**Background**

Public rehabilitation institutes and university hospitals study how powered support changes arm work in people who tire early. They need a wearable upper-body exoskeleton that helps the wearer raise both upper arms and records how the arms move. They buy by tender, share each set among many wearers and maintain it in their own workshops. Planned volume is 100 sets a year.

**Goals**

- Assist each arm from hanging to level in front: 10 N m rated and 12 N m peak at the assisted shoulder, at up to 180 degrees a second.
- Carry 5 kg at each upper arm throughout that movement.
- Fit wearers from 1.65 to 1.80 m tall. An assistant refits a set with one hand tool.
- Sense at least three places on each arm, on both sides of the elbow, and recognise movements on board without a network.
- Run for at least 20 minutes at full rated power on one charge.

**Constraints**

- Total mass at most 5.5 kg.
- Nothing on the back more than 110 mm from the wearer's clothing, so that he can work between benches.
- Supply 22.2 V nominal, 160 W rated. The institutes' chargers have a 5.5 x 2.1 mm plug. Battery below 100 Wh, for air travel.
- A stop within the wearer's reach must remove drive from both arms without relying on software. With power off, the arms must still come down.
- Whatever touches the arms comes off without tools for cleaning.
- Dry indoor use.

The maker is a small medical-device firm with machining, sheet-metal, printing, sewing and electronics benches. Its regular suppliers offer moulding, casting, forging, extrusion, springs, heat treatment, coating, circuit boards and standard drive parts.

# The design

**What the arm asks for**

1. **Load case.** 5 kg is 49 N at the cuff. I assume a cuff 115 mm from the wearer's shoulder joint. The faults I start from are full rated torque at an end of travel and a knock on the frame.

**Getting the push down to the pelvis**

2. **A strut on a hip ball, not a rigid upright.** I take the wearer's shoulder as 142 mm ahead of the strut's hip joint and 467 mm above it. With the arm level, the cuff is then about 257 mm ahead of that joint. A rigid upright would put 49 N x 0.257 m = 12.6 N m a side into the belt and roll it. A ball passes only its friction, about 0.7 N m, so the push runs along the line from ball to cuff. That line leans 29 degrees forward, and the wearer's shoulder takes the horizontal part.

3. **Lever of 155 mm on a 415 mm strut.** With the arm level, the push is 49 / cos 29° = 56 N, 88 mm from the shoulder axis: 4.9 N m, against 10 rated. A little below level it peaks near 5.6 N m. The lever runs from 20 to 155 degrees from the strut. Both ends stay at least 20 degrees short of a straight line, so the arm's weight always folds the linkage.

4. **Torque drops above 145 degrees.** 10 N m pushes with 69 N when the lever is square to the strut. At the upper stop the force line passes only 49 mm from the axis, and the push would be 206 N, or 214 N at the shortest strut. The metal is sized for that, but the arm should be spared it. A drop from 120 degrees would take the rated torque from the arm's last 15 degrees before level, which needs up to 137 degrees of lever. 145 leaves room for longer arms and the rope's stretch, and the push there is 10 N m / 65 mm = 154 N at the shortest strut.

**Where the motors go**

5. **On the back, with a rope to each shoulder.** A suitable 30 mm motor is 72 mm long before any reducer. Set across the shoulder, it would stand nearly twice as deep as the 38 mm pod I can build around a pulley. It would also put 225 g and its power leads at the top of a swinging strut.

6. **Ball screw, not plain screw.** An 8 mm screw of 2 mm lead has a lead angle of 4.5 degrees. A plain nut with friction of 0.1 locks below 5.7 degrees, and the arm could not come down unpowered. A ball nut can be driven back. There is no brake.

7. **Ratio.** The rope runs on a 25 mm radius, so one lever turn takes 157 mm of rope, 78.5 screw turns and, through a 2:1 belt, 157 motor turns. 180 degrees a second needs 4,700 rpm. The motor's 0.11 N m x 157 x 0.66 gives 11 N m. The 0.66 is my estimate for the whole train, sheath included.

**Keeping a rope honest**

8. **Rope path.** 10 N m / 25 mm is 400 N at the pod, and I allow 500 N at the nut for friction. A 2 mm HMPE cord of 4 kN has eight times that where it runs straight. The knot at the slider can halve its strength, and HMPE slips in knots: that end must be proved by pull tests before release, or be clamped instead. It turns on a 28 mm idler, leaves through a PTFE-lined elbow of 60 mm radius and runs in a 6 mm sheath.

9. **A spring measures the force.** A 103 N/mm spring sits between nut carriage and rope slider. Five Hall sensors follow a magnet in the slider over its 59 mm of travel. Compared with the motor encoder, they give the spring's deflection, and no lead has to reach the pod. A sixth, a latch, flips as the magnet passes 145 degrees and lowers the bridge's current limit from 4.1 to 1.9 A, whatever the program does. At 3.4 A for the motor's 0.11 N m, that leaves 0.11 x 1.9 / 3.4 x 157 x 0.66 = 6.4 N m, and 5 kg needs 5.6 at most. A train without any friction would reach 9.7 N m, or 207 N at the upper stop, still below 214. Just below 145 degrees, though, 4.1 A allows 13.7 N m, or 211 N at the shortest strut, and about 320 N without friction. The metal, the strut's upper tube first, must be worked out for that before release, and strengthened or the limit lowered if it fails.

10. **Slack.** The rope only pulls. When the wearer lifts ahead of the motor, two light springs raise the slider and keep the cord taut.

11. **Slider guidance.** Rope and screw are 13 mm apart, so 500 N tilts the slider with 6.5 N m. Two bronze bushes 48 mm long on 6 mm rods take it.

**Shoulder, strut and cuff**

12. **Pod.** The shaft's bearings are 24.5 mm apart and the arm's centre lies 45 mm inboard of the inner one. At 214 N the outer bearing sees 214 x 45 / 24.5 = 393 N and the inner 607 N, before the rope's share. Frame and cheek are therefore milled 6061, and the printed covers carry none of this load.

13. **Lever in 7075.** At the upper stop the arm bends the lever sideways with 214 N x 63 mm = 13.5 N m. At the cuff pin's seat the 18.6 x 6 mm section is cut to about 46 mm³ of modulus: 290 MPa. That is above the yield of 6061-T6; 7075-T6 yields at about 500 MPa, 1.7 times as much.

14. **Telescopic strut.** The upper tube, 12 x 1 mm stainless, sees 10 N m x 360/415 = 8.7 N m where it enters the pod. At the upper stop the arm's offset adds 6.7 N m sideways; together 11 N m over 88 mm³ is 125 MPa. It slides in a 15 x 1.4 mm aluminium tube with 88 mm of overlap at full length. One screw in a slot sets 55 mm of length. The slot faces outboard, near the neutral axis of the drive's bending. A row of holes with a spring button would give steps only.

15. **Hip ball.** A hardened 16 mm ball runs in acetal and swings 29 degrees each way. An O-ring takes up the play. A knock on the strut loads the ball's 7 mm neck; what the neck stands is still to be calculated.

16. **Cuff.** A free pivot lets the arm choose its own angle. The nylon shell thickens toward the pivot, where bending is greatest. Liner and strap hold by hook and loop; glued and stitched, they could only be wiped in place.

**Power, stop and sensing**

17. **Supply.** Six lithium-ion cells of 3.4 Ah give 22.2 V and 75 Wh. The stop button sits on the right front strap and has two normally closed contacts: one switches off the motor rail through a transistor, the other puts the bridges to sleep.

18. **Leads.** Four strain patches an arm sit on bands that close by hook and loop. Each sleeve unplugs. Its plug is held by friction alone, because with a latch a snagged lead would drag on the arm. Its lead runs along the shoulder pad with a slack loop at the cuff, and enters the box through a grommet that lifts out at the seam. A small computer on board does the recognition.

19. **Cooling.** A 40 mm fan draws air through a window in the back plate onto both motors. It leaves past the drive boards and beside the battery. The drive boards run hot at rated current, so each has a thermal switch that puts its bridge to sleep at 85 °C.

**Making 100 sets a year**

- Box base and lid: printed ABS, split so that each lies on its flat face. No tooling suits 100 a year.
- Hip plates, sockets, covers, deck, cuff shells: sintered PA12, which needs no supports under curved walls.
- Blocks, carriage, slider, frames, cheeks, levers: milled, with inside corners a cutter can reach.
- Shafts, pins, bushes, ball cups, studs: turned, with fitting diameters in one chucking where possible.
- Back plate, chassis, flanges: laser-cut, then drilled or tapped where needed.
- Webbing, sleeves and most pads: cut flat, then sewn or bonded.
- Bought: motors, screws with nuts, bearings, belts, battery, computer, fan, buckles, connectors.

The drive blocks are tapped on both faces, so one design serves left and right. Hip plates, hip sockets, frames, cheeks and covers are handed.

**Assembly and service**

1. Build each drive between its two blocks and tension its belt by sliding the motor.
2. Screw both drives to the chassis, and that through the box base to the back plate.
3. Add battery, deck with boards, and hip plates.
4. Fit hip joints, struts and pods. The rope's eye goes in with the lever; its plain end is threaded to the slider and knotted.
5. Set the sheath adjuster with the lever down. Close the box, then fit harness, cuffs and sleeves.

A worn rope is changed the same way. Pads peel off to reach the hip screws.

**Check against the brief**

- 10 N m rated: 11 N m calculated, to be tested because sheath friction decides it. The torque at level, the cuff's pressure on the arm and the feel of the drop at 145 degrees are to be tested too.
- 12 N m peak: to be tested. It needs slightly more than the motor's continuous torque; the spring measures to 12.9 N m.
- 180 degrees a second: to be tested under load.
- Hanging to level: met. Hanging needs about 66 degrees of lever, and the lower stop is at 20. Level needs about 133 degrees of lever at the longest strut and 137 at the shortest; the stop is at 155.
- 5 kg an arm: met by calculation at both strut lengths, even at the lowered current limit.
- Stature: 150 mm of height changes the trunk by about 44 mm, and the strut has 55. To be tested in fittings.
- One tool: met. Strut and hip-width screws both take a 2.5 mm key.
- Sensing: met, four places an arm, two on each side of the elbow. Recognition and recording to be tested.
- 20 minutes: 75 Wh / 160 W = 28 minutes, to be tested at that current.
- Mass: budget 4.2 kg, but the pieces add up nearer 4.7. Both are below 5.5; to be weighed.
- Depth: met at the pad, 94 mm to the switch. Above it the box leans back by 14 degrees, and its top edge stands about 115 mm behind the pad's upper edge. On a straight back that misses the 110: to be tested in fittings, and the box must lean less or get thinner unless the wearer's back follows it.
- Supply: met. 2 x 3.4 A x 22.2 V = 151 W, plus about 4 W for computer and fan. Charger plug and 100 Wh: met.
- Stop within reach and without software: met by its place and its contacts. Lowering unpowered: to be tested.
- Cleaning: met. Sleeves, cuff liners and cuff straps come off without tools.

Weak spots: the rope's knot, the strut's upper tube and the hip ball's neck are not yet proved, the drive boards run hot at rated current, the sensor leads can snag, and the vented box suits dry rooms only. I accept only the last.

- The drive boards and their thermal switches are to be tested over 20 minutes at rated current.
- The pull that frees a sleeve's plug is to be tested, also from the side.

design.py (build123d, millimetres) builds the pieces and their assembly, and ends with product, the parts list, where each made piece names the folder of its shop programs. Its other words: bodies: what moves as one, the first standing still; joins: how the copies of a body hold; joints: a tree, each at 0 in the pose drawn; stops: copies that meet at the end of a range; couples: gears, screws, belts and cables; springs: their two ends; cables: drawn only; order: each copy with the way it comes from, and how far; show: about six seconds of the product at work; stands: false if it is held, hung or bolted down; mounted: what a wall, door or bench holds; in_place: wound, tied or threaded where it sits; yearly: how many are made in a year; spec: the ratings, loads, sizes and flows of such a product; drives: what moves each axis; tools: tool points with their payload; unit: two parts of one bought reducer or screw. Part 1 of 4:

FILE: design.py
"""Powered shoulder-assist exoskeleton with sensor sleeves. x is the wearer's forward, y his left; it stands as worn."""
import functools
import math

from build123d import *


# ---------------------------------------------------------------- pose and axes
TRUNK_LEAN = 14  # belt and box lean back on the pelvis
SIDES = RIGHT, LEFT = "right", "left"
STRUT_TILT = {RIGHT: 0, LEFT: 5}
SWIVEL, LEVER_ANGLE, CUFF_ANGLE = 22, 66, 14
STRUT_L, STRUT_TRAVEL, LEVER_L = 415, 55, 155  # hip ball to shoulder axis; its setting; shoulder axis to cuff pin
LEVER_DOWN, LEVER_UP = 20, 155  # from the strut; the two stay 25 degrees short of straight, so that the arm's weight always folds them
CUFF_SWING = (-130, 145)  # from the lever: the pivot is free until the sleeve meets the pod; the wearer's arm uses -130 to -20
PITCH = {2.5: 0.45, 3: 0.5, 4: 0.7, 5: 0.8, 6: 1, 8: 1.25}  # ISO 261 coarse
CLEAR = {2.5: 2.9, 3: 3.4, 4: 4.5, 5: 5.5}  # ISO 273 medium
CSK = 2.24  # ISO 10642 head diameter over thread diameter
LEAD = 0.4  # chamfer at the mouth of each seat
TIGHT, FLOAT, SLIP = -0.03, 0.01, 0.03  # on a hole: for pressed pins, for bearings' standing outer rings (H7), for pins that push in

# ---------------------------------------------------------------- back box (trunk frame: x = 0 behind the back plate)
BOX_W, BOX_H, BOX_D, BOX_R, BOX_BEVEL = 200, 190, 62, 7, 3
BOX_WALL, BOX_FLOOR, BOX_SEAM, BOX_LIP = 2.6, 2, 15, 1.2
LID_SEAT = 2.5  # the lid's screws lie this deep
WELL_Z, WELL_H, WELL_D, WELL_BACK = 83, 43, 23, 40  # the recess from which each Bowden cable leaves
VENT_X, VENT_Z, VENT_H, VENT_W, VENT_SLOT, VENT_PITCH = -8, 155, 52, 11, (8, 3.6), 6
FAN, FAN_Z, FAN_BORE, FAN_HOLES, FAN_HOLE, GRILLE_BAR = (40, 10), 134, 38, (32, 32), 3.2, 1.6  # blows on both motors
PANEL_Y, PANEL_Z = 85, 26  # main switch and charging socket
GROMMET_D, GROMMET_LIP = 8, 1.5
GROMMET_X = GROMMET_D / 2 - BOX_SEAM
PLATE_T, PLATE_HALF, PLATE_BAR, PLATE_TOP = 3, 62, 114, 165  # back plate
BOX_SCREWS = [(y, z) for y in (-48, 48) for z in (48, 140)]  # M5
CHASSIS_X, CHASSIS_T, CHASSIS_HALF, CHASSIS_Z = 3, 5, 58, (9, 172)
PACK_W, PACK_D, PACK_H, PACK_Z = 57, 39, 72, 9  # six 18650 cells
DECK_WALL, DECK_HALF, DECK_STEP, DECK_TOP, DECK_EAR, PLUG_WAY = 2, 32.6, 48.5, 165, 3, 16

# ---------------------------------------------------------------- linear drive (origin on the rope, x inboard, y to the rear)
DRIVE_Y, DRIVE_HALF = 58, 24
DRIVE_X = CHASSIS_X + CHASSIS_T + DRIVE_HALF
ROPE_D, GROOVE_W, SHEATH_D = 2, 2.4, 6  # braided HMPE cord, 4 kN; its grooves are round
SHEATH_BOW = {RIGHT: 228, LEFT: 223}  # both sheaths are of one length, and bow outward as slack for the hip's range
ROD_D, ROD_Y, ROD_SEAT = 6, 14, 10.5
SCREW_X, SCREW_D, SCREW_LEAD = 13, 8, 2
BLOCK_T, BLOCK_IN, BOTTOM_Z, TOP_Z = 14, 25, 10, 156
MOUNT_X, MOUNT_TAP = (7, 20), 9  # M4 in the front and rear faces of each block, so that left and right share them
BOTTOM_OUT, TOWER_X, TOWER_HALF, TOWER_H, TOWER_ROOF = -5.5, (-34, -10), 10, 32, 7
IDLER_R, IDLER_RIM, IDLER_W, IDLER_Z, IDLER_POCKET = 14, 15.5, 7, 9, (-31.2, 3.2, 8.4)  # pocket and box stand closer to its rim than the rope is thick
NEEDLE = (6, 10, 8)  # HK 0608
THRUST, STEADY = (6, 17, 6, 9.6), (5, 11, 5, 6.9)  # 706, 685: bore, outside, width, inner ring
POD_BEARING, CHEEK_BEARING = (12, 21, 5, 14.9), (8, 16, 5, 10.6)  # 6801, 688
STEADY_SEAT = STEADY[2] + 0.5  # the lower bearing floats in its seat
RETAINER_T, RETAINER_Y, SMALL_TAP = 1.5, 14, 6
NUT_D, NUT_L, NUT_FLANGE, NUT_PCD = 14, 12, (27, 18, 4), 21  # ball nut 0802
STAGE_T, STAGE_OUT, STAGE_HALF, STAGE_IN, STAGE_NOTCH, SCREW_WAY = 10, -9, 22, 24.5, (2, 11), 9.5
CARRIAGE_BUSH = (6.04, 8, 8)  # polymer: bore when pressed in, outside, length
BUSH_D, BUSH_BORE, COLLAR_D, COLLAR_L = 9, 6.07, 11, 3
SPRING_WIRE, SPRING_D, SPRING_COILS, SPRING_FREE, SPRING_FITTED = 4, 22.5, 4, 36.3, 36  # 103 N/mm; 490 MPa at the rated load
CAP_T, CAP_D, CAP_EAR, CAP_SPIGOT = 5, 22, 7, (14, 2)
TAKE_UP_WIRE, TAKE_UP_D, TAKE_UP_COILS, TAKE_UP_FREE = 0.7, 11, 24, 125  # the pair keeps 4 to 16 N in a rope that would go slack
SPRING_TRAVEL, STAGE_GAP = 6, SPRING_FITTED + CAP_T
TIE_Y, TIE_HOLE, ROPE_HOLE, KNOT = 18, 3.2, 2.5, (7, 7)
MAGNET, MAGNET_SEAT, MAGNET_X = (3, 10), (3.1, 9), -6.3  # a rod with its poles along the travel, so that its field spans two Hall sensors
MOTOR_D, MOTOR_L, MOTOR_SHAFT, MOTOR_PILOT, MOTOR_PCD, MOTOR_PLATE, MOTOR_SLIDE = 30, 72, 4, 13, 22, 4, 1
BELT_PITCH, BELT_W, BELT_CENTRES, BIG_TEETH, SMALL_TEETH = 2, 6, 28.55, 32, 16  # GT2, 106 mm
MOTOR_X, WHEEL_Z, WHEEL_HUB = SCREW_X + BELT_CENTRES, 173.5, 5
PULLEY_R = 25
ROPE_RATE = math.radians(PULLEY_R)  # mm of rope for each degree of the lever
CARRIAGE_Z = 32 + (LEVER_ANGLE - LEVER_DOWN) * ROPE_RATE
SLIDER_Z = CARRIAGE_Z + STAGE_T + STAGE_GAP
MAGNET_Z = SLIDER_Z + STAGE_T - MAGNET_SEAT[1]
TAKE_UP = TOP_Z - SLIDER_Z - STAGE_T - COLLAR_L  # at every angle a little more than the rope that the lever can still shed
SOCKET_BORE = (6.1, 5)  # for sheath and elbow: diameter and depth
ADJUSTER_THREAD, ADJUSTER_HEAD, ADJUSTER_OUT, LOCK_RING = 16, (9, 8), 6, (10, 3)  # 8 mm of setting
ELBOW_D, ELBOW_WALL, ELBOW_RISE, ELBOW_R, ELBOW_ANGLE, ELBOW_END = 6, 1, 19, 60, 35, 8
ELBOW_Z = BOTTOM_Z + TOWER_H - SOCKET_BORE[1]
FERRULE_D, FERRULE_L = 8, 12

# ---------------------------------------------------------------- boards
BOARD_T, BOARD_X, BOARD_GROOVE = 1.6, -12, 2
DRIVE_BOARD = (46, TOP_Z + BLOCK_T - (BOTTOM_Z + TOWER_H - BOARD_GROOVE))
DRIVE_BOARD_Z, DRIVE_BOARD_Y = TOP_Z + BLOCK_T - DRIVE_BOARD[1] / 2, 18
DRIVE_BOARD_HOLES = [(DRIVE_BOARD[1] / 2 - BLOCK_T / 2, y) for y in (-DRIVE_BOARD_Y, DRIVE_BOARD_Y)]
DRIVE_SOCKETS = {"phases": 31, "supply": 43, "feedback": 55}  # along its centre line
HALL_ROW = [SLIDER_Z + STAGE_T / 2 - DRIVE_BOARD_Z + (LEVER_DOWN - LEVER_ANGLE + k * (LEVER_UP - LEVER_DOWN) / 4) * ROPE_RATE for k in range(5)]  # along the magnet's way
HALL_LATCH = MAGNET_Z + MAGNET[1] / 2 - DRIVE_BOARD_Z + (145 - LEVER_ANGLE) * ROPE_RATE  # the magnet's middle passes it with the lever at 145 degrees
POWER_BOARD, POWER_HOLES, POWER_AT = (58, 70), (51, 63), (-47.5, 0, 45)
POWER_SOCKETS = {"battery": (0, 35), RIGHT: (18, 12), LEFT: (-18, 12), "switch": (23, -14), "charge": (-22, -14), "link": (14, 28), "stop": (-14, 28), "fan": (-22, -2)}
SENSOR_SOCKETS = {"strain": (0, 32), "link": (0, -32), "computer": (-15, -5)}
SMALL_BOARD, SMALL_HOLES, SMALL_X, SMALL_Y, SMALL_Z = (30, 65), (23, 58), -53, 15.4, 129  # Raspberry Pi Zero pattern

# ---------------------------------------------------------------- hip
HIP_T, HIP_H, HIP_R, HIP_Y, HIP_START, HIP_END = 6, 56, 60, 117, 33, 112
BELT_BAR, BELT_SLOT, BELT_RIM = 14, 5, 5  # the waist strap's eye, under the keeper
HIP_SCREWS, HIP_SETTING, HIP_SINK = [(y, z) for y in (52, 88) for z in (-17, 17)], 12, 1  # three widths
CLINCH = (5.4, 0.9, 7.9, 2)  # M4 self-clinching nut: diameter and length of shank and body
SOCKET_ANGLE, SEAT_R = 40, 62
FLANGE_W, FLANGE_Z, FLANGE_T, FLANGE_SCREW, FLANGE_SLOPE = 44, (-21, 34), 4, (0, 26), (9, 22)
SOCKET_ROOT, SOCKET_NOSE, SOCKET_W, SOCKET_TOP, SOCKET_DEEP, SOCKET_RISE, SOCKET_EDGE = 26, 5, 42, 16, 23, 8, 3
SOCKET_SCREWS, SOCKET_GRIP, BALL_Z = [(-12, -14), (12, -14), (0, 2)], 10, 4
BALL_D, NECK_D, CUP_D, CUP_H, CUP_GAP, RING_H = 16, 7, 24, 11, 0.6, 4.5  # cup and seat ring meet on the ball only
BORE_TILT, MOUTH_Z, MOUTH_FLARE = 16, 10, 41  # the bore leans to the wearer's front, and its mouth fits the strut's foot at 29 degrees
HOLLOW_X, HOLLOW_D, HOLLOW_DEPTH = 11, (22, 6), 7  # in the socket's nose
CUSHION, CUSHION_GAP, CUP_SPIGOT = (16, 2.5), 2, 1.5  # an O-ring under the cup presses the play out of the ball
KEY_PIN, KEY_Y, KEY_START = (3, 36), 11, -24.4  # two pins lie over the seat ring

# ---------------------------------------------------------------- strut (z from the ball's centre)
LOWER_D, LOWER_WALL, LOWER_Z = 15, 1.4, (24, 304)
UPPER_D, UPPER_WALL, UPPER_FOOT, TUBE_HOLE = 12, 1, 216, 4.2
CLAMP_Z, SLOT_W, SLOT_FLAT, FLAT_W, PLUG_L = 226, 4.2, 6.7, 10, 20
STUD_COLLAR, STUD_THREAD, FOOT_SPIGOT, FOOT_PIN_Z = 16, 13, 24, 43
STUD_KEY, STUD_PILOT = (4, 5), (4.1, 6.5)  # hexagon socket in the ball and its pilot hole: across and deep

# ---------------------------------------------------------------- pod (origin on the shoulder axis, y up the strut, z outboard)
POD_W, POD_H, POD_T, POD_DROP, POD_WALL, POD_SPLIT = 72, 132, 38, 10.5, 1.6, 2.5
POD_FULL, POD_CROWN = 3, 3.6  # exponents of its outline and of its section
COVER_SCREWS, COVER_SEAT, INNER_SCREWS = [(4, 46), (-4.3, -28), (4.3, -28)], 14.8, [(15, 6), (-12, -42)]
STRUT_X, STRUT_Z, ROPE_Z = 3, -6, -5
FRAME_Z, FRAME_R, BOSS_TOP = (-15.5, -9.5), 23.5, 2
BOSS_X, BOSS_Y, TUBE_SEAT, TUBE_SCREW, TUBE_TAP = (-19, 12), (-55, -28.5), 25, -36, 27  # the screw crosses the tube's end, where it is hardly bent
LUG_X, LUG_Y, LUG_BACK, WAY_Y, GUARD_END = -30.5, (-31, -23), -10.5, -50, -40
POST_X, POST_Y, POST_SCREWS, POST_TAP, POST_PINS, PIN_SEAT = (-19, -7), -29, [(-13, -38), (-13, -46)], 8, [(-13, -32), (-13, -52)], 7.5
INNER_SEAT, INNER_TAP = FRAME_Z[0] - 2.8, 7  # the inner cover's screws
CHEEK_Z, CHEEK_T, CHEEK_BOSS = 10, 3.5, (21, 6)
LEVER_Z, LEVER_T, LEVER_W, LEVER_ROOT, LEVER_FLARE, LEVER_EDGE = 3, 6, 18.6, 20.5, 250, 1.5
PULLEY_RIM, PULLEY_T, SHAFT_D, SHAFT_COLLAR = 27, 11.5, 10, 14
LEVER_PCD, STOP_R, STOP_PIN, BUMPER = 26, 16, (4, 24), (7, 5)
NIPPLE, NIPPLE_R, RAMP_R, RAMP_W, SLIT_W = (8, 7, 4), 17.5, 10, 3, 6  # the rope's spliced eye lies round the nipple's waist

# ---------------------------------------------------------------- cuff (x toward its pin, z up the arm) and sleeve
CUFF_R, CUFF_T, CUFF_H, CUFF_LEG, CUFF_CROWN, CUFF_OUT = 52, 4.5, 74, 9, 4, 59.5
CUFF_NUT, CUFF_PCD = (20, 13.5, 36, 2), 28  # hub's diameter, its depth behind the lever, flange's diameter and thickness
CUFF_HEAD, CUFF_SEAT, CUFF_TAP, CUFF_PLAY = (16, 1.2), 3.5, 9.5, 0.2  # the pin
CUFF_BUSH = (12, 14, 12, 20, 1)  # ISO 3547 flanged bush: bore, outside, length, flange and its thickness
CUFF_STRAP_W, CUFF_SLOT, CUFF_LAP, LINER_T, LINER_ARC = 38, 4.5, 50, 4, 164
SLEEVE_R, SLEEVE_T, BAND_T, BAND_H, BAND_GAP = 47.25, 1.5, 4, 75, 4
FORE_BAND, WINDOW_Z, WINDOW_H, WINDOW_ARC = (-51, 68), 23, 40, 51  # open in the crook of the elbow
UPPER_SLEEVE, FORE_SLEEVE = (145, 124, 11), (135, 180, 14)  # length, bearing and angle of the mitre at the top
BAND_DROP, PATCH = {"upper": 90, "fore": 84}, (40, 16, 1)
PATCH_SPOTS = {"upper": [(-42, 24), (-50, -16)], "fore": [(-70, 14), (5, 14)]}  # bearing and height on each band
BAND_ENDS, TAB, BINDING_W = {"upper": 90, "fore": 150}, (60, 25, 8), 5  # where each band closes; its hook tabs' length, width and corner
TAB_HEIGHTS, BINDING_HEIGHTS = {"upper": [0], "fore": [-33, 55.5]}, {"upper": [35, -29], "fore": [-17.5, -48.5]}
PLUG, PLUG_SPOTS = (9, 7, 4), [(-156, 27, BAND_T), (-74, -46, 0)]  # bearing, height and lift off the upper sleeve

# ---------------------------------------------------------------- belt and harness
WEB_T, STRAP_W, BELT_WEB_W, CHEST_W = 1.5, 25, 50, 20
BAR_T, SEAM_L, SEAM_GAP = 3, 20, 0.2  # the bars that webbing folds round; its sewn laps
BELT_RETURN, FRONT_RETURN, CHEST_RETURN = 44, 45, 36  # the free ends, as worn
MESH_T, MESH_Z, PAD_T, PAD_Z, PAD_START, PAD_END = 3, (-28, 46), 12, (-28, 54), 108, 140
LUMBAR_W, LUMBAR_Z, LUMBAR_T, LUMBAR_R, LUMBAR_EDGE = 210, (-24, 70), 15, 22, 8
KEEPER_X, KEEPER_W = 96, 34
BELT_X, BELT_Z, BELT_R = 266, 20, 100
EAR_Y, EAR_Z, EAR_ROLL, EAR_BAR, EAR_SLOT = 19, 200, 14, 5, (27, 5)
YOKE_T, YOKE_FOAM, YOKE_W, YOKE_RAKE, YOKE_START, YOKE_LAP = 6, 4, 50, 28.5, 85, 35
YOKE_CORNERS = [(138.5, 255, 120), (241.5, 305, 70), (322.5, 205, 110), (322.5, 135, 0)]
FRONT_Y, FRONT_TOP, FRONT_KNEES, CHEST_Z, LOCK_Z, BUTTON_Z = 60, 360, (318, 50), 347, 110, 255
TAIL_ROOT, TAIL_R, TAIL_TAB = (-15, 25), 2, 30
WAIST_BUCKLE, CHEST_BUCKLE, LADDER_LOCK, BUCKLE_BITE = (60, 60, 12), (44, 27, 8), (40, 33, 8), 7

UP, DOWN = (Align.CENTER, Align.CENTER, Align.MIN), (Align.CENTER, Align.CENTER, Align.MAX)


# ================================================================ modelling helpers
def polar(r, angle):
    return r * math.cos(math.radians(angle)), r * math.sin(math.radians(angle))


def facing(point, way):
    """A place whose z axis points along way."""
    return Plane(origin=point, z_dir=way).location


def grid(size):
    return [(x * size[0] / 2, y * size[1] / 2) for x in (-1, 1) for y in (-1, 1)]


def spun(profile):
    """A cutter: the (r, z) profile turned about z."""
    return Solid.revolve(Face(Wire.make_polygon([(r, 0, z) for r, z in profile])), 360, Axis.Z)


def turned(profile):
    with BuildPart() as piece:
        with BuildSketch(Plane.XZ):
            Polygon(*profile, align=None)
        revolve(axis=Axis.Z)
    return piece.part


def ring(bore, outside, low, high):
    return [(bore / 2, low), (outside / 2, low), (outside / 2, high), (bore / 2, high)]


def block(x, y, z, mode=Mode.ADD):
    """A box between two values on each axis."""
    add(Solid.make_box(*(abs(b - a) for a, b in (x, y, z)), Plane((min(x), min(y), min(z)))), mode=mode)


def panel(x, y, r=0, mode=Mode.ADD):
    """A rectangle between two values on each axis, with corners of radius r."""
    with Locations((sum(x) / 2, sum(y) / 2)):
        size = abs(x[1] - x[0]), abs(y[1] - y[0])
        RectangleRounded(*size, r, mode=mode) if r else Rectangle(*size, mode=mode)


def bore(d, depth):
    Cylinder(d / 2, depth, align=DOWN, mode=Mode.SUBTRACT)


def seat(d, depth):
    """A fitting hole with its lead-in, below each active place."""
    add(spun([(0, 0), (d / 2 + LEAD, 0), (d / 2, -LEAD), (d / 2, -depth), (0, -depth)]), mode=Mode.SUBTRACT)


def from_below(points, z=0):
    return Locations(*[facing((x, y, z), (0, 0, -1)) for x, y in points])


def core_depth(d, depth):
    """The tap drill goes three pitches deeper than the thread."""
    return depth + 3 * PITCH[d]


def tapped(d, depth):
    """A blind tapped hole below each active place."""
    r, end = (d - PITCH[d]) / 2, core_depth(d, depth)
    add(spun([(0, 0), (d / 2, 0), (d / 2, -depth), (r, -depth), (r, -end), (0, -end - 0.6 * r)]), mode=Mode.SUBTRACT)


def countersunk(d, depth):
    """A clearance hole for an ISO 10642 screw below each active place."""
    r, head = CLEAR[d] / 2, CSK * d / 2
    add(spun([(0, 0), (head, 0), (r, r - head), (r, -depth), (0, -depth)]), mode=Mode.SUBTRACT)


def prism(sketch, low, high):
    return extrude(Plane.XY.offset(low) * sketch, amount=high - low, dir=(0, 0, 1))


# ---------------------------------------------------------------- strips: (thickness, width, corner radius, start, heading, moves)
def through(*corners):
    """Start, heading and moves of a path through (x, z, radius) corners. A move is a length, or (angle, radius)."""
    legs = [Vector(b[0] - a[0], b[1] - a[1]) for a, b in zip(corners, corners[1:])]
    turns = [math.degrees(math.atan2(a.cross(b).Z, a.dot(b))) for a, b in zip(legs, legs[1:])]
    cuts = [0, *(c[2] * math.tan(math.radians(abs(t)) / 2) for c, t in zip(corners[1:], turns)), 0]
    moves = []
    for k, leg in enumerate(legs):
        moves += [leg.length - cuts[k] - cuts[k + 1]] + ([(turns[k], corners[k + 1][2])] if k < len(turns) else [])
    return corners[0][:2], math.degrees(math.atan2(legs[0].Y, legs[0].X)), moves


def symmetric(middle, heading, moves):
    """Start, heading and moves of a path that runs the same way to both sides of its middle; moves begins with half an arc."""
    end, way = walk(middle, heading, moves)[-1][-1]
    return (end.X, end.Y), way + 180, [m if isinstance(m, (int, float)) else (-m[0], m[1]) for m in moves[:0:-1] + [(2 * moves[0][0], moves[0][1])] + moves[1:]]


def beside(left, start, heading, moves):
    """The path that runs parallel to this one, so far to its left."""
    return tuple(Vector(*start) + Vector(*polar(left, heading + 90)))[:2], heading, [(m[0], m[1] - left * math.copysign(1, m[0])) if isinstance(m, tuple) else m for m in moves]


def lengthened(path, first=(), last=()):
    """A path with more moves at its ends, each list counted outward from its end."""
    start, heading, moves = path
    if first:
        end, way = walk(start, heading + 180, first)[-1][-1]
        start, heading = (end.X, end.Y), way + 180
    return start, heading, [*[(-m[0], m[1]) if isinstance(m, tuple) else m for m in first[::-1]], *moves, *last]


def doubled(side, length):
    """Moves that fold webbing back round a bar, to the left (1) or the right (-1)."""
    return [(side * 180, FOLD_R), length]


def sewn_eye(side, length, angle=20, r=5):
    """Moves that fold webbing back round a bar, and lay its end on itself."""
    shift = BAR_T - SEAM_GAP - 2 * (r - polar(r, angle)[0])
    return [*doubled(side, length), (side * angle, r), shift / polar(1, angle)[1], (-side * angle, r), SEAM_L]


def walk(start, heading, moves):
    """Point and heading at the start, the middle and the end of each move."""
    here, out = Vector(*start), []
    for move in moves:
        if isinstance(move, tuple):
            angle, r = move
            side = math.copysign(90, angle)
            centre = here + Vector(*polar(r, heading + side))
            out.append([(centre + Vector(*polar(r, heading - side + angle * f)), heading + angle * f) for f in (0, 0.5, 1)])
        else:
            out.append([(here + Vector(*polar(move * f, heading)), heading) for f in (0, 0.5, 1)])
        here, heading = out[-1][-1]
    return out


def band(t, start, heading, moves):
    """The section of a strip of thickness t along a path."""
    path = walk(start, heading, moves)
    edge = lambda stop, side: stop[0] + Vector(*polar(side * t / 2, stop[1] + 90))
    with BuildSketch() as section:
        with BuildLine():
            for move, stops in zip(moves, path):
                for side in (1, -1):
                    a, m, b = (edge(s, side) for s in stops)
                    ThreePointArc(a, m, b) if isinstance(move, tuple) else Line(a, b)
            for stop in (path[0][0], path[-1][-1]):
                Line(edge(stop, 1), edge(stop, -1))
        make_face()
    return section.sketch


def strip(name):
    """Webbing or foam along a path in XZ, its width along y."""
    t, width, corner, *path = STRIPS[name]
    section, stops = Plane.XZ * band(t, *path), walk(*path)
    with BuildPart() as piece:
        extrude(section, amount=width / 2, both=True)
        if corner:
            tips = [Vector(p.X, y * width / 2, p.Y) for p, _ in (stops[0][0], stops[-1][-1]) for y in (-1, 1)]
            fillet([e for e in piece.edges() if any((e.center() - tip).length < 0.01 for tip in tips)], corner)
    return piece.part


def round_hip(inset, start, end):
    """A path in plan, inset from the hip plate's outer face, from the back round to the side."""
    x, y = PLATE_T + inset, inset - HIP_Y - HIP_R
    return through((x, -start, 0), (x, y, HIP_R - inset), (end, y, 0))


def on_slope(z, along=0, out=0):
    """A point of the front strap's slope: so far along it from height z, and so far in front of it."""
    low = Vector(LOOP_X, FRONT_KNEES[1])
    point = low + SLOPE * ((z - low.Y) / SLOPE.Y + along) + Vector(SLOPE.Y, -SLOPE.X) * out
    return point.X, point.Y


def lower_strap_path():
    """A loop round the waist strap, tacked to its front, and a free end through the ladder lock."""
    foot, knee, lap = BELT_Z - BELT_WEB_W / 2, FRONT_KNEES[1], -WEB_T - SEAM_GAP
    behind = through((LOOP_X - 2 * FOLD_R, foot, 0), (LOOP_X - 2 * FOLD_R, knee - 3, 5), (*on_slope(knee, 8, lap), 5), (*on_slope(knee, 8 + SEAM_L, lap), 0))
    return lengthened(through((LOOP_X, foot, 0), (*on_slope(knee), 30), (*on_slope(LOCK_Z, -LOCK_BAR), 0)), [(-180, FOLD_R), *behind[2]], doubled(-1, FRONT_RETURN))


def cuff_strap_path():
    """Round the arm, out through the shell's slots, and back onto itself at both ends."""
    r, small, centre = CUFF_R - CUFF_T / 2 - HOOK_R, 10, CUFF_LEG / 2
    lap = r + WEB_T + SEAM_GAP
    hub = Vector(centre, r + 2 * HOOK_R - small)
    turn = math.degrees(math.atan2(hub.X, hub.Y) + math.acos((lap - small) / hub.length))
    back = [(180, HOOK_R), CUFF_LEG, (turn, small), math.sqrt(hub.length**2 - (lap - small) ** 2), (CUFF_LAP, lap), 2]
    return symmetric((-r - centre, 0), 90, [(-90, r), centre, *back])


MESH_X, MESH_Y = PLATE_T + HIP_T, HIP_Y + HIP_R - HIP_T
FRONT_X = PLATE_T / 2 + YOKE_CORNERS[-1][0] + (YOKE_T + WEB_T) / 2
CHEST_X, LOOP_X = FRONT_X + WEB_T, BELT_X + WEB_T
ON_MESH, ON_PLATE, LOOP_R, FOLD_R = MESH_Y + WEB_T / 2, HIP_Y + HIP_R + WEB_T / 2, (YOKE_T + WEB_T) / 2, (BAR_T + WEB_T) / 2
SLOPE, LOCK_BAR = Vector(FRONT_X - LOOP_X, FRONT_KNEES[0] - FRONT_KNEES[1]).normalized(), LADDER_LOCK[0] / 2 - BUCKLE_BITE
EYE_X, EYE_TOP, TAB_R = HIP_END - BELT_BAR + BAR_T / 2, BELT_Z + BELT_WEB_W / 2 + 1 + BELT_RIM, SLEEVE_R + BAND_T + WEB_T / 2
HOOK_R, LINER_R = (CUFF_T + WEB_T) / 2, CUFF_R - CUFF_T - LINER_T / 2
LOOP_TIP = Vector(*polar(YOKE_START + YOKE_LAP, 90 - YOKE_RAKE)) + Vector(*polar(LOOP_R, 180 - YOKE_RAKE))
YOKE_PATH = through((*polar(YOKE_START, 90 - YOKE_RAKE), 0), *YOKE_CORNERS)
STRIPS = {
    "Hip mesh": (MESH_T, MESH_Z[1] - MESH_Z[0], 4, *round_hip(HIP_T + MESH_T / 2, PAD_START + 3, PAD_END)),
    "Hip pad": (PAD_T, PAD_Z[1] - PAD_Z[0], 8, *round_hip(HIP_T + MESH_T + PAD_T / 2, PAD_START, PAD_END)),
    "Keeper": (WEB_T, KEEPER_W, 0, *through((MESH_T - MESH_Y, EYE_TOP + WEB_T / 2, 0), (-ON_PLATE, EYE_TOP + WEB_T / 2, 3), (-ON_PLATE, MESH_Z[0] - WEB_T / 2, 3), (PAD_T - MESH_Y, MESH_Z[0] - WEB_T / 2, 0))),
    "Waist strap": (WEB_T, BELT_WEB_W, 0, *lengthened(through((EYE_X, -ON_MESH, 0), (BELT_X, -ON_MESH, BELT_R), (BELT_X, BUCKLE_BITE - WAIST_BUCKLE[0] / 2, 0)),
                                                      sewn_eye(1, BELT_BAR), doubled(-1, BELT_RETURN))),
    "Back loop": (WEB_T, STRAP_W, 0, (LOOP_TIP.X, LOOP_TIP.Y), 270 - YOKE_RAKE, [YOKE_START + YOKE_LAP, (180, LOOP_R), YOKE_START + YOKE_LAP]),
    "Shoulder strap": (YOKE_T - YOKE_FOAM, YOKE_W, 14, *beside(YOKE_FOAM / 2, *YOKE_PATH)),
    "Shoulder pad": (YOKE_FOAM, YOKE_W, 14, *beside((YOKE_FOAM - YOKE_T) / 2, *YOKE_PATH)),
    "Front strap": (WEB_T, STRAP_W, 0, *lengthened(through((FRONT_X, FRONT_TOP, 0), (FRONT_X, FRONT_KNEES[0], 30), (*on_slope(LOCK_Z, LOCK_BAR), 0)), last=sewn_eye(1, BUCKLE_BITE + 1))),
    "Lower strap": (WEB_T, STRAP_W, 0, *lower_strap_path()),
    "Chest strap": (WEB_T, CHEST_W, 0, (0, 0), 0, [FRONT_Y + STRAP_W / 2 + BUCKLE_BITE - CHEST_BUCKLE[0] / 2, *doubled(1, CHEST_RETURN)]),
    "Chest tail": (WEB_T, CHEST_W, 0, *through((0, 10, 0), (0, -8, 6), (21, -18, 20), (42, -42, 0))),
    "Cuff liner": (LINER_T, CUFF_H, 0, *symmetric((LINER_R, 0), 90, [(LINER_ARC / 2, LINER_R), 2])),
    "Cuff strap": (WEB_T, CUFF_STRAP_W, 0, *cuff_strap_path()),
    "Band tab": (WEB_T, TAB[1], TAB[2] - 1, *symmetric((TAB_R, 0), 90, [(math.degrees((TAB[0] / 2 - TAB[2]) / TAB_R), TAB_R), TAB[2]])),
}


# ================================================================ standard parts
def keyed(profile, across, top, depth):
    """A turned screw with its hexagon socket."""
    with BuildPart() as screw:
        add(turned(profile))
        with BuildSketch(Plane.XY.offset(top)):
            RegularPolygon(across / 2, 6, major_radius=False)
        extrude(amount=-depth, mode=Mode.SUBTRACT)
    return screw.part


def shank(d, length):
    return [(0, -length), (0.38 * d, -length), (d / 2, 0.12 * d - length)]


@functools.cache
def cap_screw(d, length):
    r, key = {2.5: (2.25, 2), 3: (2.75, 2.5)}[d]
    return keyed([*shank(d, length), (d / 2, 0), (r, 0), (r, 0.9 * d), (r - 0.08 * d, d), (0, d)], key, d, 0.55 * d)


@functools.cache
def button_screw(d, length):
    r, h, key = 0.95 * d, 0.55 * d, {3: 2, 4: 2.5, 5: 3}[d]
    return keyed([*shank(d, length), (d / 2, 0), (r, 0), (r, 0.15 * h), (0.86 * r, 0.48 * h), (0.66 * r, 0.78 * h), (0.42 * r, h), (0, h)], key, h, 0.6 * h)


@functools.cache
def sunk_screw(d, length):
    return keyed([*shank(d, length), (d / 2, (1 - CSK) * d / 2), (CSK * d / 2, 0), (0, 0)], {3: 2, 4: 2.5}[d], 0, 0.44 * d)


def set_screw(d, length):
    return keyed([*shank(d, length), (d / 2, 0), (0, 0)], d / 2, 0, 0.52 * d)


def tapping_screw(d, length):
    return turned([(0, -length), (0.095 * d, -length), (d / 2, 0.8 * d - length), (d / 2, 0), (0.95 * d, 0), (0.95 * d, 0.48 * d), (0.62 * d, 0.83 * d), (0, 0.83 * d)])


def dowel(d, length):
    return turned([(0, 0), (0.4 * d, 0), (d / 2, d / 10), (d / 2, length - d / 10), (0.4 * d, length), (0, length)])


def thin_nut():
    with BuildPart() as nut:
        with BuildSketch():
            RegularPolygon(5, 6, major_radius=False)
        extrude(amount=3)
        add(spun([(3, 0), (5, 0), (5.8, 0.62), (5.8, 2.38), (5, 3), (3, 3)]), mode=Mode.INTERSECT)
    return nut.part


def clinch_nut():
    shank_d, shank_l, d, h = CLINCH
    return turned([(2, -shank_l), (shank_d / 2, -shank_l), (shank_d / 2, 0), (d / 2, 0), (d / 2, h), (2, h)])


def inner_ring(bearing):
    return turned(ring(bearing[0], bearing[3], 0, bearing[2]))


def outer_ring(bearing):
    _, outside, w, inner = bearing
    r = outside / 2
    return turned([(inner / 2 + 0.2, 0), (r - 0.3, 0), (r, 0.3), (r, w - 0.3), (r - 0.3, w), (inner / 2 + 0.2, w)])


# ================================================================ back box
def box_outline(inset):
    with BuildSketch(Plane.YZ) as outline:
        panel((inset - BOX_W / 2, BOX_W / 2 - inset), (inset, BOX_H - inset), BOX_R - inset)
    return outline.sketch


def box_slice(inset, near, far, mode=Mode.ADD):
    """The box's outline, inset, from near to far behind the back plate."""
    extrude(Pos(-near, 0, 0) * box_outline(inset), amount=far - near, dir=(-1, 0, 0), mode=mode)


def block_holes(x):
    """Where the holes at x of all four blocks lie on the trunk: (y, z)."""
    return [(side * (DRIVE_Y - x), z + BLOCK_T / 2) for side in (-1, 1) for z in (BOTTOM_Z, TOP_Z)]


def make_box_base():
    edge = BOX_W / 2
    with BuildPart() as base:
        box_slice(0, 0, BOX_SEAM)
        box_slice(BOX_WALL - BOX_LIP, BOX_SEAM, BOX_SEAM + 2.5)
        box_slice(BOX_WALL, BOX_FLOOR, BOX_D, Mode.SUBTRACT)
        chamfer(base.faces().sort_by(Axis.X)[-1].edges(), 1)
        for side in (-1, 1):
            # front wall of the cable well, with the lip cut back behind it
            block((-BOX_FLOOR, -BOX_SEAM), (side * (edge - WELL_D - 2), side * (edge - 1)), (WELL_Z - 2, WELL_Z + WELL_H + 2))
            block((-BOX_SEAM, -BOX_D), (side * (edge - WELL_D), side * edge), (WELL_Z - 2.3, WELL_Z + WELL_H + 2.3), Mode.SUBTRACT)
            # vent over the motor driver
            with BuildSketch(Plane(origin=(VENT_X, side * edge, VENT_Z), x_dir=(1, 0, 0), z_dir=(0, -side, 0))):
                RectangleRounded(VENT_W, VENT_H, 3)
            extrude(amount=0.8, taper=45, mode=Mode.SUBTRACT)
            # the air leaves by its slots, and by more beside the battery
            for origin, inward, count in (((VENT_X, side * edge, VENT_Z), (0, -side, 0), 8), ((VENT_X, side * (DECK_HALF + 14), 0), (0, 0, 1), 5)):
                with BuildSketch(Plane(origin=origin, x_dir=(1, 0, 0), z_dir=inward)), GridLocations(0, VENT_PITCH, 1, count):
                    SlotOverall(*VENT_SLOT)
                extrude(amount=BOX_WALL + 1, mode=Mode.SUBTRACT)
        with Locations(*[facing((-CHASSIS_X, y, z), (-1, 0, 0)) for y, z in BOX_SCREWS]):
            Cylinder(8, CHASSIS_X - BOX_FLOOR, align=DOWN)
            bore(CLEAR[5], CHASSIS_X)
        with Locations(*[facing((0, y, z), (1, 0, 0)) for y, z in HIP_NUTS if z > 0]):
            bore(CLINCH[2] + 1, BOX_FLOOR)  # room for the back plate's nuts
        with BuildSketch(Plane.YZ), Locations((0, FAN_Z)):  # the fan's grille and screws
            Circle(FAN_BORE / 2)
            with GridLocations(0, FAN_BORE / 7, 1, 6):
                Rectangle(FAN_BORE, GRILLE_BAR, mode=Mode.SUBTRACT)
            with Locations(*grid(FAN_HOLES)):
                Circle(CLEAR[4] / 2)
        extrude(amount=-BOX_FLOOR, mode=Mode.SUBTRACT)
        # the grommet's notch opens with the lid, and the leads lift out with their plugs on
        with BuildSketch(Plane.XY.offset(BOX_H)), Locations((-BOX_SEAM, 0)):
            SlotOverall(2 * GROMMET_D, GROMMET_D)
        extrude(amount=-BOX_WALL - 1, mode=Mode.SUBTRACT)
    return base.part


def make_box_lid():
    edge, bent = BOX_W / 2, ELBOW_R - math.sqrt(ELBOW_R**2 - (WELL_Z - 1 - ELBOW_Z - ELBOW_RISE) ** 2)
    with BuildPart() as lid:
        box_slice(0, BOX_SEAM, BOX_D)
        chamfer(lid.faces().sort_by(Axis.X)[0].edges(), BOX_BEVEL)
        box_slice(BOX_WALL, BOX_SEAM, BOX_D - BOX_FLOOR, Mode.SUBTRACT)
        chamfer(lid.edges().filter_by_position(Axis.X, BOX_FLOOR - BOX_D - 0.01, BOX_FLOOR - BOX_D + 0.01), 2)
        box_slice(BOX_LIP, BOX_SEAM, BOX_SEAM + 2.8, Mode.SUBTRACT)
        for side in (-1, 1):
            block((-BOX_SEAM, -WELL_BACK - 2), (side * (edge - WELL_D - 2), side * (edge - 0.5)), (WELL_Z - 2, WELL_Z + WELL_H + 2))
            block((-BOX_SEAM, -WELL_BACK), (side * (edge - WELL_D), side * edge), (WELL_Z, WELL_Z + WELL_H), Mode.SUBTRACT)
            with BuildSketch(Plane.XY.offset(WELL_Z)):  # the elbow slides in here as the lid goes on
                with Locations((BOX_SEAM - DRIVE_X, side * (DRIVE_Y + 2 * IDLER_R + bent))):
                    SlotCenterToCenter(2 * BOX_SEAM + 6, ELBOW_D + 2.4)
            extrude(amount=-2, mode=Mode.SUBTRACT)
        with Locations(*[facing((-BOX_D, y, z), (-1, 0, 0)) for y, z in block_holes(MOUNT_X[0])]):
            Cylinder(6.5, BOX_D - DRIVE_X - DRIVE_HALF, align=DOWN)
            bore(8.4, LID_SEAT)
            bore(CLEAR[4], BOX_D - DRIVE_X - DRIVE_HALF)
        block((-BOX_D, BOX_FLOOR - BOX_D), (-PANEL_Y - 6.5, -PANEL_Y + 6.5), (PANEL_Z - 9.6, PANEL_Z + 9.6), Mode.SUBTRACT)  # rocker switch, 19.2 x 13 cut-out
        with Locations(facing((-BOX_D, PANEL_Y, PANEL_Z), (-1, 0, 0))):
            bore(8.3, BOX_FLOOR)  # 5.5 x 2.1 charging socket, M8
    return lid.part


def back_plate_outline():
    ear = Pos(-EAR_Y, EAR_Z) * Rot(0, 0, EAR_ROLL)
    top = EAR_BAR / 2
    shoulder = (ear * Pos(-EAR_SLOT[0] / 2 - 7, top)).position
    peak = (ear * Pos(0, top)).position.Y + EAR_Y * math.tan(math.radians(EAR_ROLL))
    half = [(0, -HIP_H / 2), (-PLATE_BAR, -HIP_H / 2), (-PLATE_BAR, HIP_H / 2), (-PLATE_HALF, HIP_H / 2), (-PLATE_HALF, PLATE_TOP), (shoulder.X, shoulder.Y), (0, peak)]
    with BuildSketch() as outline:
        Polygon(*half[1:], *[(-y, z) for y, z in half[-2:0:-1]], align=None)
        fillet(outline.vertices(), 6)
        for z in ((38, 100), (112, 172)):
            panel((-36, 36), z, 10, Mode.SUBTRACT)
        panel((-32, 32), (-14, 24), 10, Mode.SUBTRACT)
        slot = ear * Pos(0, top - EAR_BAR - EAR_SLOT[1] / 2)
        with Locations(slot, Location((-slot.position.X, slot.position.Y), -EAR_ROLL)):
            RectangleRounded(*EAR_SLOT, 1, mode=Mode.SUBTRACT)  # 25 mm webbing
    return outline.sketch


HIP_NUTS = [(side * y, z) for side in (-1, 1) for y, z in HIP_SCREWS]
CHASSIS_SCREWS = [hole for x in MOUNT_X for hole in block_holes(x)]


def make_back_plate():
    with BuildPart() as plate:
        extrude(back_plate_outline(), amount=PLATE_T, dir=(0, 0, 1))
        with Locations(*BOX_SCREWS):
            Hole(CLEAR[5] / 2)
        with Locations(*HIP_NUTS):
            Hole(CLINCH[0] / 2)
    return plate.part


def make_chassis():
    with BuildPart() as chassis:
        with BuildSketch():
            panel((-CHASSIS_HALF, CHASSIS_HALF), CHASSIS_Z, 4)
            panel((-PACK_W / 2 - 2, PACK_W / 2 + 2), (0, PACK_Z + PACK_H + 3), 4, Mode.SUBTRACT)
            panel((-33, 33), (PACK_Z + PACK_H + 13, CHASSIS_Z[1] - 14), 8, Mode.SUBTRACT)
            for side in (-1, 1):
                panel((side * 39.5, side * 51), (58, 130), 4, Mode.SUBTRACT)
        extrude(amount=CHASSIS_T)
        with Locations(*[(y, z, CHASSIS_T) for y, z in CHASSIS_SCREWS]):
            countersunk(4, CHASSIS_T)
        with Locations(*BOX_SCREWS):
            Hole(5 / 2)
    return chassis.part


def on_trunk(x, y, z):
    """A board's place: its face looks to the rear."""
    return Plane(origin=(x, y, z), x_dir=(0, -1, 0), z_dir=(-1, 0, 0)).location


POWER, SENSOR, COMPUTER = on_trunk(*POWER_AT), on_trunk(SMALL_X, -SMALL_Y, SMALL_Z), on_trunk(SMALL_X, SMALL_Y, SMALL_Z)
BOARD_POSTS = [board * Pos(*hole) for board, holes in ((POWER, POWER_HOLES), (SENSOR, SMALL_HOLES), (COMPUTER, SMALL_HOLES)) for hole in grid(holes)]


def make_deck():
    """Holds the battery, and carries the boards on its back."""
    back, rear, top = BOX_FLOOR + PACK_D, DRIVE_X + DRIVE_HALF, PACK_Z + PACK_H + 0.4
    low, half = PACK_Z - 0.4, PACK_W / 2 + 0.4
    with BuildPart() as deck:
        block((-16, -back - DECK_WALL), (-half - DECK_WALL, half + DECK_WALL), (low - DECK_WALL, top + DECK_WALL))
        block((-back, -DECK_STEP - DECK_WALL), (-DECK_HALF, DECK_HALF), (top, top + DECK_WALL))
        block((-DECK_STEP, -DECK_STEP - DECK_WALL), (-DECK_HALF, DECK_HALF), (top, DECK_TOP))
        for side in (-1, 1):
            rib = side * (DECK_HALF - 1.8), side * DECK_HALF
            block((-back, 1 - rear), rib, (low - DECK_WALL, top + DECK_WALL))
            block((-DECK_STEP, 1 - rear), rib, (top, DECK_TOP))
        for y, z in block_holes(MOUNT_X[1]):
            side = math.copysign(1, y)
            block((2 - rear, -rear - DECK_EAR), (side * (DECK_HALF - 1.8), side * DECK_HALF), (z - 6, z + 6))
            block((-rear, -rear - DECK_EAR), (side * (DECK_HALF - 1.8), y + side * 6), (z - 6, z + 6))
            with Locations(facing((-rear - DECK_EAR, y, z), (-1, 0, 0))):
                countersunk(4, DECK_EAR)
        block((0, -back), (-half, half), (low, top), Mode.SUBTRACT)
        block((-DECK_STEP, -rear), (-27, 27), (top + DECK_WALL, top + 14), Mode.SUBTRACT)  # way for the battery and motor leads
        block((POWER_AT[0] + 1, -rear), (-PLUG_WAY / 2, PLUG_WAY / 2), (top, top + DECK_WALL), Mode.SUBTRACT)  # and for the battery's XT30 plug
        block((0, 2 - back), (-6, 6), (top, top + DECK_WALL), Mode.SUBTRACT)
        with Locations(*BOARD_POSTS):
            Cylinder(2.5, 6.5, align=DOWN)
            bore(1.7, 5.6)
    return deck.part


def make_battery():
    with BuildPart() as pack:
        with BuildSketch():
            RectangleRounded(PACK_D, PACK_W, 9)
        extrude(amount=PACK_H)
    return pack.part


def board(size, holes, d):
    with BuildPart() as card:
        with BuildSketch():
            RectangleRounded(*size, 2)
            with Locations(*holes):
                Circle(d / 2, mode=Mode.SUBTRACT)
        extrude(amount=BOARD_T)
    return card.part


def make_drive_board():
    return board(DRIVE_BOARD[::-1], DRIVE_BOARD_HOLES, 3.2)


def make_power_board():
    return board(POWER_BOARD, grid(POWER_HOLES), 2.7)


def make_sensor_board():
    return board(SMALL_BOARD, grid(SMALL_HOLES), 2.7)


def make_computer():
    with BuildPart() as computer:
        add(board(SMALL_BOARD, grid(SMALL_HOLES), 2.7))
        for x, y, z in (((-8, 7), (-10, 5), 1.4), ((-7, 5), (8, 20), 1.6), ((8, 15), (-25, -14), 3.2), ((9, 15), (5, 13), 2.6), ((9, 15), (17, 25), 2.6), ((-14, -9), (-24, 24), 2.5)):
            block(x, y, (BOARD_T, BOARD_T + z))  # processor, radio, sockets and header
    return computer.part


def make_rocker_switch():
    with BuildPart() as switch:
        block((-3.9, 3.9), (-2.4, 2.4), (-17.1, -11))
        block((-9.5, 9.5), (-6.35, 6.35), (-11, 0))
        block((-10.5, 10.5), (-7.5, 7.5), (0, 2))
        with BuildSketch(Plane.XZ):
            Polygon((-8.3, 2), (8.3, 2), (8.3, 5.1), (-8.3, 3.1), align=None)
        extrude(amount=5, both=True)
    return switch.part


def make_charging_socket():
    return turned([(0, -13), (3.25, -13), (3.25, -8), (4, -8), (4, 0), (5, 0), (5, 2), (2.85, 2), (2.85, -7), (1, -7), (1, 0.5), (0, 0.5)])


def make_socket_nut():
    with BuildPart() as nut:
        with BuildSketch():
            RegularPolygon(5.5, 6, major_radius=False)
            Circle(4, mode=Mode.SUBTRACT)
        extrude(amount=2)
    return nut.part


def make_fan():
    side, t = FAN
    with BuildPart() as fan:
        with BuildSketch():
            RectangleRounded(side, side, 3)
            Circle(FAN_BORE / 2, mode=Mode.SUBTRACT)
            with Locations(*grid(FAN_HOLES)):
                Circle(FAN_HOLE / 2, mode=Mode.SUBTRACT)
        extrude(amount=t)
        Cylinder(10, t, align=UP)
        with Locations((0, 0, t - 0.6)), PolarLocations(14.5, 4):
            Box(10.4, 2, 1.2)  # the motor's struts
        with Locations((0, 0, 4)), PolarLocations(13.6, 7):
            Box(9, 9, 0.8, rotation=(35, 0, 0))  # blades
    return fan.part


def make_grommet():
    r, lip, low = GROMMET_D / 2, GROMMET_LIP, -BOX_WALL
    return turned([(3, lip), (r + lip, lip), (r + lip, 0), (r, 0), (r, low), (r + lip, low), (r + lip, low - lip), (3, low - lip)])


def make_cable_tie():
    """Drawn tight round the three leads under the grommet, it takes a pull on them."""
    with BuildPart() as tie:
        add(turned(ring(5.6, 7.6, -2.5, 0)))
        block((-2.2, 2.2), (3, 7), (-4, 0))
    return tie.part


# ================================================================ linear drive
RODS = [(0, -ROD_Y), (0, ROD_Y)]
TIES = [(SCREW_X, -TIE_Y), (SCREW_X, TIE_Y)]
RETAINER_SCREWS = [(SCREW_X, -RETAINER_Y), (SCREW_X, RETAINER_Y)]
NUT_SCREWS = [(SCREW_X + x, y) for x, y in (polar(NUT_PCD / 2, a) for a in (60, 120, 240, 300))]
MOTOR_SCREWS = [polar(MOTOR_PCD / 2, a) for a in (0, 90, 180, 270)]  # all clear of the belt, for the key
MOUNTS = [((x, side * DRIVE_HALF, BLOCK_T / 2), (0, side, 0)) for x in MOUNT_X for side in (-1, 1)]
BOARD_MOUNTS = [((BOARD_X, y, BLOCK_T / 2), (-1, 0, 0)) for y in (-DRIVE_BOARD_Y, DRIVE_BOARD_Y)]


def inside_corners(sketch, *points):
    return [v for v in sketch.vertices() if any(math.dist((v.X, v.Y), p) < 0.01 for p in points)]


def bottom_block_outline():
    with BuildSketch() as outline:
        panel((BOTTOM_OUT, BLOCK_IN), (-DRIVE_HALF, DRIVE_HALF), 2)
        panel((TOWER_X[0], 0), (-TOWER_HALF, TOWER_HALF), 3)
        fillet(inside_corners(outline, (BOTTOM_OUT, TOWER_HALF), (BOTTOM_OUT, -TOWER_HALF)), 6.5)
    return outline.sketch


def tower_outline():
    with BuildSketch() as outline:
        panel(TOWER_X, (-TOWER_HALF, TOWER_HALF), 3)
    return outline.sketch


def idler_pocket():
    with BuildSketch() as pocket:
        panel(IDLER_POCKET[:2], (-IDLER_POCKET[2] / 2, IDLER_POCKET[2] / 2), 3.2)
    return pocket.sketch


def make_bottom_block():
    with BuildPart() as foot:
        prism(bottom_block_outline(), 0, BLOCK_T)
        prism(tower_outline(), BLOCK_T, TOWER_H)
        extrude(idler_pocket(), amount=TOWER_H - TOWER_ROOF, mode=Mode.SUBTRACT)
        block((BOARD_X - BOARD_T - 0.1, BOARD_X + 0.1), (-TOWER_HALF, TOWER_HALF), (TOWER_H - BOARD_GROOVE, TOWER_H), Mode.SUBTRACT)
        with Locations((0, 0, BLOCK_T)):
            with Locations(*RODS):
                seat(ROD_D + TIGHT, ROD_SEAT)
            with Locations((SCREW_X, 0)):
                seat(STEADY[1] + FLOAT, STEADY_SEAT)
                bore(STEADY[1] - 2, BLOCK_T)
        with Locations((-2 * IDLER_R, 0, TOWER_H)):
            seat(*SOCKET_BORE)
            bore(ROPE_HOLE, TOWER_ROOF)
        with Locations(facing((-IDLER_R, -DRIVE_HALF, IDLER_Z), (0, -1, 0))):
            bore(NEEDLE[0] + TIGHT, 2 * DRIVE_HALF)
        with Locations(*[facing(*hole) for hole in MOUNTS]):
            tapped(4, MOUNT_TAP)
    return foot.part


def top_block_outline(motor_plate):
    with BuildSketch() as outline:
        panel((BOARD_X, BLOCK_IN), (-DRIVE_HALF, DRIVE_HALF), 2)
        if motor_plate:
            half = MOTOR_D / 2 + 0.5
            with Locations(((SCREW_X + MOTOR_X) / 2, 0)):
                SlotCenterToCenter(BELT_CENTRES, 2 * half)
            fillet(inside_corners(outline, (BLOCK_IN, half), (BLOCK_IN, -half)), 5.5)
    return outline.sketch


def motor_slots():
    """The motor slides to tension its belt."""
    with BuildSketch() as slots:
        with Locations((MOTOR_X, 0)):
            SlotCenterToCenter(MOTOR_SLIDE, MOTOR_PILOT + 0.2)
            with Locations(*MOTOR_SCREWS):
                SlotCenterToCenter(MOTOR_SLIDE, CLEAR[3])
    return slots.sketch


def make_top_block():
    with BuildPart() as head:
        prism(top_block_outline(False), 0, BLOCK_T - MOTOR_PLATE)
        prism(top_block_outline(True), BLOCK_T - MOTOR_PLATE, BLOCK_T)
        extrude(motor_slots(), amount=BLOCK_T, mode=Mode.SUBTRACT)
        with Locations((SCREW_X, 0, BLOCK_T)):
            seat(THRUST[1], 2 * THRUST[2])
            bore(THRUST[1] - 3, BLOCK_T)
        with Locations(*[(x, y, BLOCK_T) for x, y in RETAINER_SCREWS]):
            tapped(3, SMALL_TAP)
        with from_below(RODS):
            seat(ROD_D + SLIP, ROD_SEAT)
        with Locations(*[facing(*hole) for hole in MOUNTS]):
            tapped(4, MOUNT_TAP)
        with Locations(*[facing(*hole) for hole in BOARD_MOUNTS]):
            tapped(3, SMALL_TAP)
    return head.part

def make_retainer():
    with BuildPart() as retainer:
        with BuildSketch():
            RectangleRounded(THRUST[1] + 4, 2 * RETAINER_Y + 10, 6)
            Circle(THRUST[1] / 2 - 1.5, mode=Mode.SUBTRACT)
            with GridLocations(0, 2 * RETAINER_Y, 1, 2):
                Circle(CLEAR[3] / 2, mode=Mode.SUBTRACT)
        extrude(amount=RETAINER_T)
    return retainer.part


def carriage_outline():
    end, width = STAGE_NOTCH
    with BuildSketch() as outline:
        panel((STAGE_OUT, STAGE_IN), (-STAGE_HALF, STAGE_HALF), 6)
        with Locations((STAGE_OUT, 0)):
            SlotOverall(2 * (end - STAGE_OUT), width, mode=Mode.SUBTRACT)  # clears rope and idler
    return outline.sketch


def make_carriage():
    """Its spring stands round the screw, so that the nut takes thrust only."""
    with BuildPart() as carriage:
        extrude(carriage_outline(), amount=STAGE_T)
        with from_below(RODS):
            seat(CARRIAGE_BUSH[1], STAGE_T)
        with from_below([(SCREW_X, 0)]):
            seat(NUT_D + SLIP, STAGE_T)
        for d, spots in ((3, NUT_SCREWS), (TIE_HOLE, TIES)):
            with Locations(*spots):
                Hole(d / 2)
    return carriage.part


def cap_outline():
    angle = math.degrees(math.asin((CAP_D - CAP_EAR) / 2 / TIE_Y))
    (a, b), (c, d) = polar(CAP_D / 2, angle), polar(CAP_EAR / 2, angle)
    with BuildSketch() as outline:
        with BuildLine():
            for s in (1, -1):
                ThreePointArc((s * a, -b), (s * CAP_D / 2, 0), (s * a, b))
                ThreePointArc((-c, s * (TIE_Y + d)), (0, s * (TIE_Y + CAP_EAR / 2)), (c, s * (TIE_Y + d)))
                for x in (1, -1):
                    Line((x * a, s * b), (x * c, s * (TIE_Y + d)))
        make_face()
    return outline.sketch


def make_spring_cap():
    """The tie screws cage the series spring under it; the slider only rests on it."""
    with BuildPart() as cap:
        extrude(cap_outline(), amount=CAP_T, dir=(0, 0, 1))
        Cylinder(CAP_SPIGOT[0] / 2, CAP_SPIGOT[1], align=DOWN)
        Hole(SCREW_WAY / 2)
        with GridLocations(0, 2 * TIE_Y, 1, 2):
            Hole(3 / 2)
    return cap.part


def slider_outline():
    half = [(STAGE_OUT, STAGE_HALF), (-STAGE_OUT, STAGE_HALF), (SCREW_X + CAP_D / 2, CAP_EAR)]
    with BuildSketch() as outline:
        Polygon(*[(x, -y) for x, y in half], *half[::-1], align=None)
        fillet(outline.vertices(), 5)
    return outline.sketch


def make_slider():
    with BuildPart() as slider:
        extrude(slider_outline(), amount=STAGE_T)
        with Locations(*[(x, y, STAGE_T) for x, y in RODS]):
            seat(BUSH_D, STAGE_T)
        with Locations((0, 0, STAGE_T)):  # the rope's plain end is threaded last, and knotted here
            seat(*KNOT)
            bore(ROPE_HOLE, STAGE_T)
        with Locations((SCREW_X, 0)):
            Hole(SCREW_WAY / 2)
        with Locations((MAGNET_X, 0, STAGE_T)):
            seat(*MAGNET_SEAT)
    return slider.part


BUSH_END = SPRING_TRAVEL - STAGE_GAP - STAGE_T
BUSH = [(BUSH_D / 2 - 0.05, BUSH_END), (BUSH_D / 2 - 0.05, -STAGE_T), (BUSH_D / 2 + 0.02, 0.6 - STAGE_T), (BUSH_D / 2 + 0.02, 0), (COLLAR_D / 2, 0), (COLLAR_D / 2, COLLAR_L)]


def make_guide_bush():
    """Its length takes the rope's moment about the screw and guides a take-up spring; its end meets the carriage beyond the peak load."""
    return turned([(BUSH_BORE / 2, BUSH_END), *BUSH, (BUSH_BORE / 2, COLLAR_L)])


def make_series_spring():
    return turned(ring(SPRING_D - 2 * SPRING_WIRE, SPRING_D, 0, SPRING_FITTED))


def make_take_up_spring():
    return turned(ring(TAKE_UP_D - 2 * TAKE_UP_WIRE, TAKE_UP_D, 0, STAGE_GAP))


def grooved_wheel(bore_d, pitch_r, rim, width, groove_at):
    r = bore_d / 2
    with BuildPart() as wheel:
        with BuildSketch(Plane.XZ):
            Polygon((r, LEAD), (r + LEAD, 0), (rim, 0), (rim, width), (r + LEAD, width), (r, width - LEAD), align=None)
            with Locations((rim, groove_at)):
                SlotOverall(2 * (rim - pitch_r) + ROPE_D, GROOVE_W, mode=Mode.SUBTRACT)
        revolve(axis=Axis.Z)
    return wheel.part


def make_idler():
    return grooved_wheel(NEEDLE[1] + TIGHT, IDLER_R, IDLER_RIM, IDLER_W, IDLER_W / 2)  # seat for an HK 0608 needle bearing


def make_ball_screw():
    foot, shoulder, top = BOTTOM_Z + BLOCK_T, TOP_Z + BLOCK_T - 2 * THRUST[2], WHEEL_Z + 12.5
    steps = [(STEADY[0], foot - STEADY[2], foot), (6.5, foot, foot + 0.5), (SCREW_D, foot + 0.5, shoulder), (THRUST[0], shoulder, WHEEL_Z), (5, WHEEL_Z, top)]
    with BuildPart() as screw:
        add(turned([(0, steps[0][1]), *[(d / 2, z) for d, *ends in steps for z in ends], (0, top)]))
        block((2, 3), (-3, 3), (WHEEL_Z + 0.5, top), Mode.SUBTRACT)  # flat for the set screw
    return screw.part


def make_ball_nut():
    across, flats, t = NUT_FLANGE
    with BuildPart() as nut:
        with BuildSketch():
            Circle(across / 2)
            Rectangle(flats, across, mode=Mode.INTERSECT)
            with Locations(*[(x - SCREW_X, y) for x, y in NUT_SCREWS]):
                Circle(CLEAR[3] / 2, mode=Mode.SUBTRACT)
        extrude(amount=-t)
        Cylinder(NUT_D / 2, NUT_L, align=UP)
        Hole(SCREW_D / 2 + 0.05)
    return nut.part


def make_motor_stator():
    r, s = MOTOR_D / 2, MOTOR_SHAFT / 2 + 0.05
    with BuildPart() as motor:
        add(turned([(0, -MOTOR_L), (r, -MOTOR_L), (r, -60.5), (r - 0.5, -60), (r, -59.5), (r, 0), (MOTOR_PILOT / 2, 0), (MOTOR_PILOT / 2, 1.5), (s, 1.5), (s, -9.7), (7.3, -9.7), (7.3, -52.3), (s, -52.3), (s, -66.3), (0, -66.3)]))
        with Locations(*MOTOR_SCREWS):
            bore(3, 5.5)
    return motor.part


def make_motor_rotor():
    s = MOTOR_SHAFT / 2
    with BuildPart() as rotor:
        add(turned([(0, -66), (s, -66), (s, -52), (7, -52), (7, -10), (s, -10), (s, 20), (0, 20)]))
        block((s - 0.5, s), (-s, s), (6, 20), Mode.SUBTRACT)  # flat for the set screw
    return rotor.part
